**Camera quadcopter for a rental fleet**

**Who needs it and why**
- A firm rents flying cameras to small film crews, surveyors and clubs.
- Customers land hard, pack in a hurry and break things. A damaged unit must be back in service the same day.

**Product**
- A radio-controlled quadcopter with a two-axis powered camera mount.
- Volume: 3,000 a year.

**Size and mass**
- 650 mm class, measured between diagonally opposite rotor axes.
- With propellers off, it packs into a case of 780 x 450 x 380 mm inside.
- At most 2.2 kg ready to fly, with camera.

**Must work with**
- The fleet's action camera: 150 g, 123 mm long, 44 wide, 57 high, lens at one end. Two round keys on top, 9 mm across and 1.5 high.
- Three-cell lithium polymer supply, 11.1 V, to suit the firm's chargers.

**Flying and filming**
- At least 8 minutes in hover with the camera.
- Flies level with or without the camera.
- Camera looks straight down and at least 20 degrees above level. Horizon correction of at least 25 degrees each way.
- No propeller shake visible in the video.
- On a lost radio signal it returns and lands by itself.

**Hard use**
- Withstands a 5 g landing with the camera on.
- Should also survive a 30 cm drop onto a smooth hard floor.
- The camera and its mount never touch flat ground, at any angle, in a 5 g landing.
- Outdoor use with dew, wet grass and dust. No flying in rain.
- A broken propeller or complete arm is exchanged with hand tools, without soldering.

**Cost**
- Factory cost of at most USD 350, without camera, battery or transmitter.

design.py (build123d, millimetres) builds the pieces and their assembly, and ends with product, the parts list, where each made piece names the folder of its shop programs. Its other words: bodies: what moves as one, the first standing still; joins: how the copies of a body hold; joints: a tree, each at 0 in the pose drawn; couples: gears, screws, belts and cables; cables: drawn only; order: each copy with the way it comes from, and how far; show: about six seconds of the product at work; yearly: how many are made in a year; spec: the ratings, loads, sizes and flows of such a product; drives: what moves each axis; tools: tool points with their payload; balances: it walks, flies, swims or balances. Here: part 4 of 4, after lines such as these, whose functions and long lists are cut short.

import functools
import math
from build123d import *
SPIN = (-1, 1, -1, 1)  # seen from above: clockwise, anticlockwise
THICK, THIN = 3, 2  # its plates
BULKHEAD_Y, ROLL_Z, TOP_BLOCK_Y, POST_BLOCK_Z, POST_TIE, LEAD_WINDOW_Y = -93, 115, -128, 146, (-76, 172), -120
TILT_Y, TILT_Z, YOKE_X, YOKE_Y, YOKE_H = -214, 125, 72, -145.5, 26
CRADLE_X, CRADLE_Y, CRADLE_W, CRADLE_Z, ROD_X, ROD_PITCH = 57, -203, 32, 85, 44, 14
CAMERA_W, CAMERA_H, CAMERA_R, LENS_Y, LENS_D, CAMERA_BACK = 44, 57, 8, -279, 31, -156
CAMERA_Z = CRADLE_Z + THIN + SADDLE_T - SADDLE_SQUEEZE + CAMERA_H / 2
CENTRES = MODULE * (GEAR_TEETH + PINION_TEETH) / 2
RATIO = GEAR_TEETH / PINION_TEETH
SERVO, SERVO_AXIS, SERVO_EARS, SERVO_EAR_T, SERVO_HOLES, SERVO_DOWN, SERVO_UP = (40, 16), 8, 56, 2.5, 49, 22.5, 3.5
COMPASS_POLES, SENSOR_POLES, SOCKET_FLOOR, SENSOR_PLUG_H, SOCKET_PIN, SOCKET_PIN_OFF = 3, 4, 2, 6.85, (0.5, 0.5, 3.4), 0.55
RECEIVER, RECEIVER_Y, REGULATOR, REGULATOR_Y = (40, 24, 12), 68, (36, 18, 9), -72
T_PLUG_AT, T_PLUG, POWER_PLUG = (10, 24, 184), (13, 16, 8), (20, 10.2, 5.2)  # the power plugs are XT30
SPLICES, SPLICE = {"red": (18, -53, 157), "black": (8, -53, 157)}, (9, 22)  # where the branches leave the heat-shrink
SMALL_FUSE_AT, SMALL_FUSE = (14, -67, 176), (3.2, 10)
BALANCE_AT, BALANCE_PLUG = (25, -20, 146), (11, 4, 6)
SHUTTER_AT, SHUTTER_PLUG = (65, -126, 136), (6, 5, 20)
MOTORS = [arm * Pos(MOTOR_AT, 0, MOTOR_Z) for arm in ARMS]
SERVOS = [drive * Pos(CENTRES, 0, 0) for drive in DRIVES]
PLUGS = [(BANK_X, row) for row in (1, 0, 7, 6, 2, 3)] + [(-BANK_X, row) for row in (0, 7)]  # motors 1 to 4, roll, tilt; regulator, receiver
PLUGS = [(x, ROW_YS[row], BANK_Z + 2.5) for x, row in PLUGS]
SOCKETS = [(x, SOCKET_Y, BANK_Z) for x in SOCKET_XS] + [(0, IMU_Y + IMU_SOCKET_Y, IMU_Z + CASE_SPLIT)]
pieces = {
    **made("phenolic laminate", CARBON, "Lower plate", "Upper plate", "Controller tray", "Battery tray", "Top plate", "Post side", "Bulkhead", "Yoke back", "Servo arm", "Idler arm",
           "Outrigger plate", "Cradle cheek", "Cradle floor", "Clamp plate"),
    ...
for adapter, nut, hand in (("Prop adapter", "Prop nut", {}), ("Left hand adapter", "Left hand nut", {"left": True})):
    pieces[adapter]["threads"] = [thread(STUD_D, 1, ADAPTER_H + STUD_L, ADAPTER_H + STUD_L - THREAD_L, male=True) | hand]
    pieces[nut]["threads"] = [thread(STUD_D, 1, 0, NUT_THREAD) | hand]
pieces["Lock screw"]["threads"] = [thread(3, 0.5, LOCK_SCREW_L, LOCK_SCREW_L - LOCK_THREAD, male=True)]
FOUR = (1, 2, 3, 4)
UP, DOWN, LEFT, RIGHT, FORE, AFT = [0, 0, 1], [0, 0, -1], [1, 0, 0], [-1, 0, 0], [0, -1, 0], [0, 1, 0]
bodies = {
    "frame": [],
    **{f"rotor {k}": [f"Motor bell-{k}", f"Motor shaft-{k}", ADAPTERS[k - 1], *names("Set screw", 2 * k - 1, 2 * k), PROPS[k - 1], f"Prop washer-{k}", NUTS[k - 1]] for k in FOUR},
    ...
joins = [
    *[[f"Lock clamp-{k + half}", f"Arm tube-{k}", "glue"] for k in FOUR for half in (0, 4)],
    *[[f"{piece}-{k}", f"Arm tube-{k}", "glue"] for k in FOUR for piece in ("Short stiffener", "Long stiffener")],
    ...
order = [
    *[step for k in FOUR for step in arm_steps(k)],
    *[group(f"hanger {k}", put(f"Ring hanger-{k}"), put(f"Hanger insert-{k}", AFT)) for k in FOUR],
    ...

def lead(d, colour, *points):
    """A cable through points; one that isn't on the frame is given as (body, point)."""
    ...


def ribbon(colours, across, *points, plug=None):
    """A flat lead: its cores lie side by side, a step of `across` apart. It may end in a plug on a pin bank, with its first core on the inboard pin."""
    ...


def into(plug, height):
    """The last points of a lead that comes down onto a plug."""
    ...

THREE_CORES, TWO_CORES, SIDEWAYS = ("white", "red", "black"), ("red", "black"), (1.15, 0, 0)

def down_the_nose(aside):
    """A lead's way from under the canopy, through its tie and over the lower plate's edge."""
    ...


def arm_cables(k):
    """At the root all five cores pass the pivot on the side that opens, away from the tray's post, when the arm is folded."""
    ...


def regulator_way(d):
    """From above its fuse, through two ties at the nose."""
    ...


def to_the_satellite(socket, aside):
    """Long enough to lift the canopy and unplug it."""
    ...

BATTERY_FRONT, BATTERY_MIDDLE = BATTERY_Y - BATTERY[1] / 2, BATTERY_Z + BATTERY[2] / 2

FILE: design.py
cables = [
    *[cable for k in FOUR for cable in arm_cables(k)],
    *[lead(3.6, colour, (x, BATTERY_FRONT, BATTERY_MIDDLE), (x, 85, BATTERY_MIDDLE + 1), (x, 55, 178), (x, T_PLUG_AT[1] + T_PLUG[1] / 2, T_PLUG_AT[2])) for colour, x in zip(TWO_CORES, (13, 7))],
    *[lead(3.6, colour, (x, T_PLUG_AT[1] - T_PLUG[1] / 2, T_PLUG_AT[2]), (x, 2, 177), (sx, -16, sz + 4), (sx, sy + SPLICE[1], sz)) for (colour, (sx, sy, sz)), x in zip(SPLICES.items(), (13, 7))],
    lead(1.6, "black", (18, BATTERY_FRONT, BATTERY_MIDDLE), (20, 80, 170), (22, 35, 182), (24, -6, 184), (25, -18, 170), *into(BALANCE_AT, BALANCE_PLUG[2])),
    lead(1.4, "red", SPLICES["red"], (16, -63, 163), SMALL_FUSE_AT),
    lead(1.4, "red", (*SMALL_FUSE_AT[:2], SMALL_FUSE_AT[2] + SMALL_FUSE[1]), *regulator_way(0.75)),
    lead(1.4, "black", SPLICES["black"], (9, -63, 163), (9, -67, 184), *regulator_way(-0.75)),
    *ribbon(("yellow", "red", "black"), -Vector(SIDEWAYS), (-12, REGULATOR_Y + REGULATOR[1] / 2, 270), (-16, -50, 274), (-26, -25, 288), plug=PLUGS[6]),
    *ribbon(THREE_CORES, -Vector(SIDEWAYS), (-12, RECEIVER_Y - RECEIVER[1] / 2, 272), (-16, 44, 276), (-26, 24, 288), plug=PLUGS[7]),
    *ribbon(THREE_CORES, (0, 0.8, 0.8), (SERVO[1] / 2, -111, 160), (18, -111, 157), (25, -98, 158), (26, -76, 160), (24, -64, 174), (22, -68, 193), (20, -84, 207), (18, -94, 222), *down_the_nose(0.9)[::-1],
            (35, -40, 284), (30, -14, 292), plug=PLUGS[4]),
    *ribbon(THREE_CORES, SIDEWAYS, ("yoke", (93, TILT_Y + CENTRES + SERVO[0] - SERVO_AXIS, TILT_Z)), ("yoke", (92, -143, 129)), ("yoke", (72, -136, 131)), (34, -130, 134),
            (12, -131, 131), (-3, -131, 143), (-3, -126, 165), (1, -123, 186), (6, -110, 203), (15, -100, 224), *down_the_nose(-0.3)[::-1], (38, -40, 287), (32, -12, 296), plug=PLUGS[5]),
    *ribbon(("black", "black"), SIDEWAYS, (RECEIVER[0] / 2, RECEIVER_Y, 272), (45, 50, 270), (56, 0, 268), (46, -48, 269), *down_the_nose(-1.5)[:4], (29, -104, 237), (46, -110, 231), (60, -114, 212), (64, -119, 185),
            *into(SHUTTER_AT, SHUTTER_PLUG[2])),
    *ribbon(("black", "black"), (0, 1.15, 0), SHUTTER_AT, (62, -127, 126), (50, -131, 130), ("yoke", (48, -142, 148)), ("yoke", (44, -166, 158)), ("cradle", (32, -182, 140)), ("cradle", (CAMERA_W / 2, -182, 130))),
    *ribbon((*TWO_CORES, "white", "yellow"), SIDEWAYS, *into(SOCKETS[1], SOCKET_FLOOR + SENSOR_PLUG_H)[::-1], (0, -15.5, 290), (0, -8, 294), *into(SOCKETS[3], SOCKET_FLOOR + SENSOR_PLUG_H)),
    *ribbon((*TWO_CORES, "white", "yellow"), SIDEWAYS, *to_the_satellite(SOCKETS[2], 2)),
    *ribbon(("black", "white", "yellow"), SIDEWAYS, *to_the_satellite(SOCKETS[0], -2.6)),
]

SERVO_TORQUE, SERVO_SPEED = 0.35, 500  # N m stalled, degrees a second
AXIS_TORQUE = round(SERVO_TORQUE * RATIO * 0.95, 2)


def rotors(turns):
    return {f"rotor {k}": 360 * turns * way for k, way in zip(FOUR, SPIN)}


product = {
    "name": "Quadcopter with camera mount",
    "yearly": 3000,
    "pieces": pieces,
    "bodies": bodies,
    "joins": joins,
    # For transport each arm's lock screw is taken out, and the arm is pushed out of its detent, with about 20 N at the motor, and swung about its pivot into the next; the arms are listed as fixed
    "joints": [
        *[{"name": f"rotor {k}", "type": "hinge", "on": "frame", "moves": f"rotor {k}", "at": list(MOTORS[k - 1].position), "axis": UP} for k in FOUR],
        {"name": "roll", "type": "hinge", "on": "frame", "moves": "yoke", "at": [0, BULKHEAD_Y, ROLL_Z], "axis": AFT, "range": [-30, 30]},
        {"name": "tilt", "type": "hinge", "on": "yoke", "moves": "cradle", "at": [YOKE_X, TILT_Y, TILT_Z], "axis": LEFT, "range": [-30, 90]},  # its servo is centred at 30
        {"name": "roll servo", "type": "hinge", "on": "frame", "moves": "roll pinion", "at": list(SERVOS[0].position), "axis": AFT},
        {"name": "tilt servo", "type": "hinge", "on": "yoke", "moves": "tilt pinion", "at": list(SERVOS[1].position), "axis": LEFT},
    ],
    "couples": [{"follows": f"{axis} servo", "drive": axis, "ratio": -RATIO, "between": [f"Pinion-{k}", f"Gear-{k}"]} for k, axis in ((1, "roll"), (2, "tilt"))],
    "drives": [
        *[{"joint": f"rotor {k}", "by": [f"Motor base-{k}", f"Motor bell-{k}"], "rated": 0.12, "peak": 0.185, "speed": 42000} for k in FOUR],  # 12 A and 18 A at 900 rpm/V, less 0.5 A idle; 7,000 rpm
        *[{"joint": axis, "by": [f"Servo case-{k}", f"Servo output-{k}"], "rated": round(AXIS_TORQUE / 3, 2), "peak": AXIS_TORQUE, "speed": SERVO_SPEED / RATIO}
          for k, axis in ((1, "roll"), (2, "tilt"))],
    ],
    "tools": [{"on": "Cradle floor-1", "at": [0, TILT_Y, CAMERA_Z], "payload_kg": 0.15}],
    "balances": True,
    "cables": cables,
    "order": order,
    "show": [
        {"move": rotors(2), "seconds": 1, "steady": True},
        {"move": {**rotors(5), "tilt": 90}, "seconds": 1.5, "steady": True},
        {"move": {**rotors(8), "tilt": 20, "roll": 30}, "seconds": 1.2, "steady": True},
        {"move": {**rotors(11), "tilt": -30, "roll": -30}, "seconds": 1.4, "steady": True},
        {"move": {**rotors(13), "tilt": 0, "roll": 0}, "seconds": 1, "steady": True},
    ],
    "spec": {
        "grams": 1990,
        "volts": 11.1,
        "loads": [
            *[{"on": f"Motor plate-{k}", "newtons": 12, "way": UP, "at": list(MOTORS[k - 1].position)} for k in FOUR],
            {"on": "Cradle floor-1", "newtons": 7.5, "way": DOWN, "at": [0, CRADLE_Y, CRADLE_Z + THIN]},  # the camera in a landing at 5 g
            *[{"joint": axis, "newton_metres": AXIS_TORQUE} for axis in ("roll", "tilt")],
        ],
    },
}
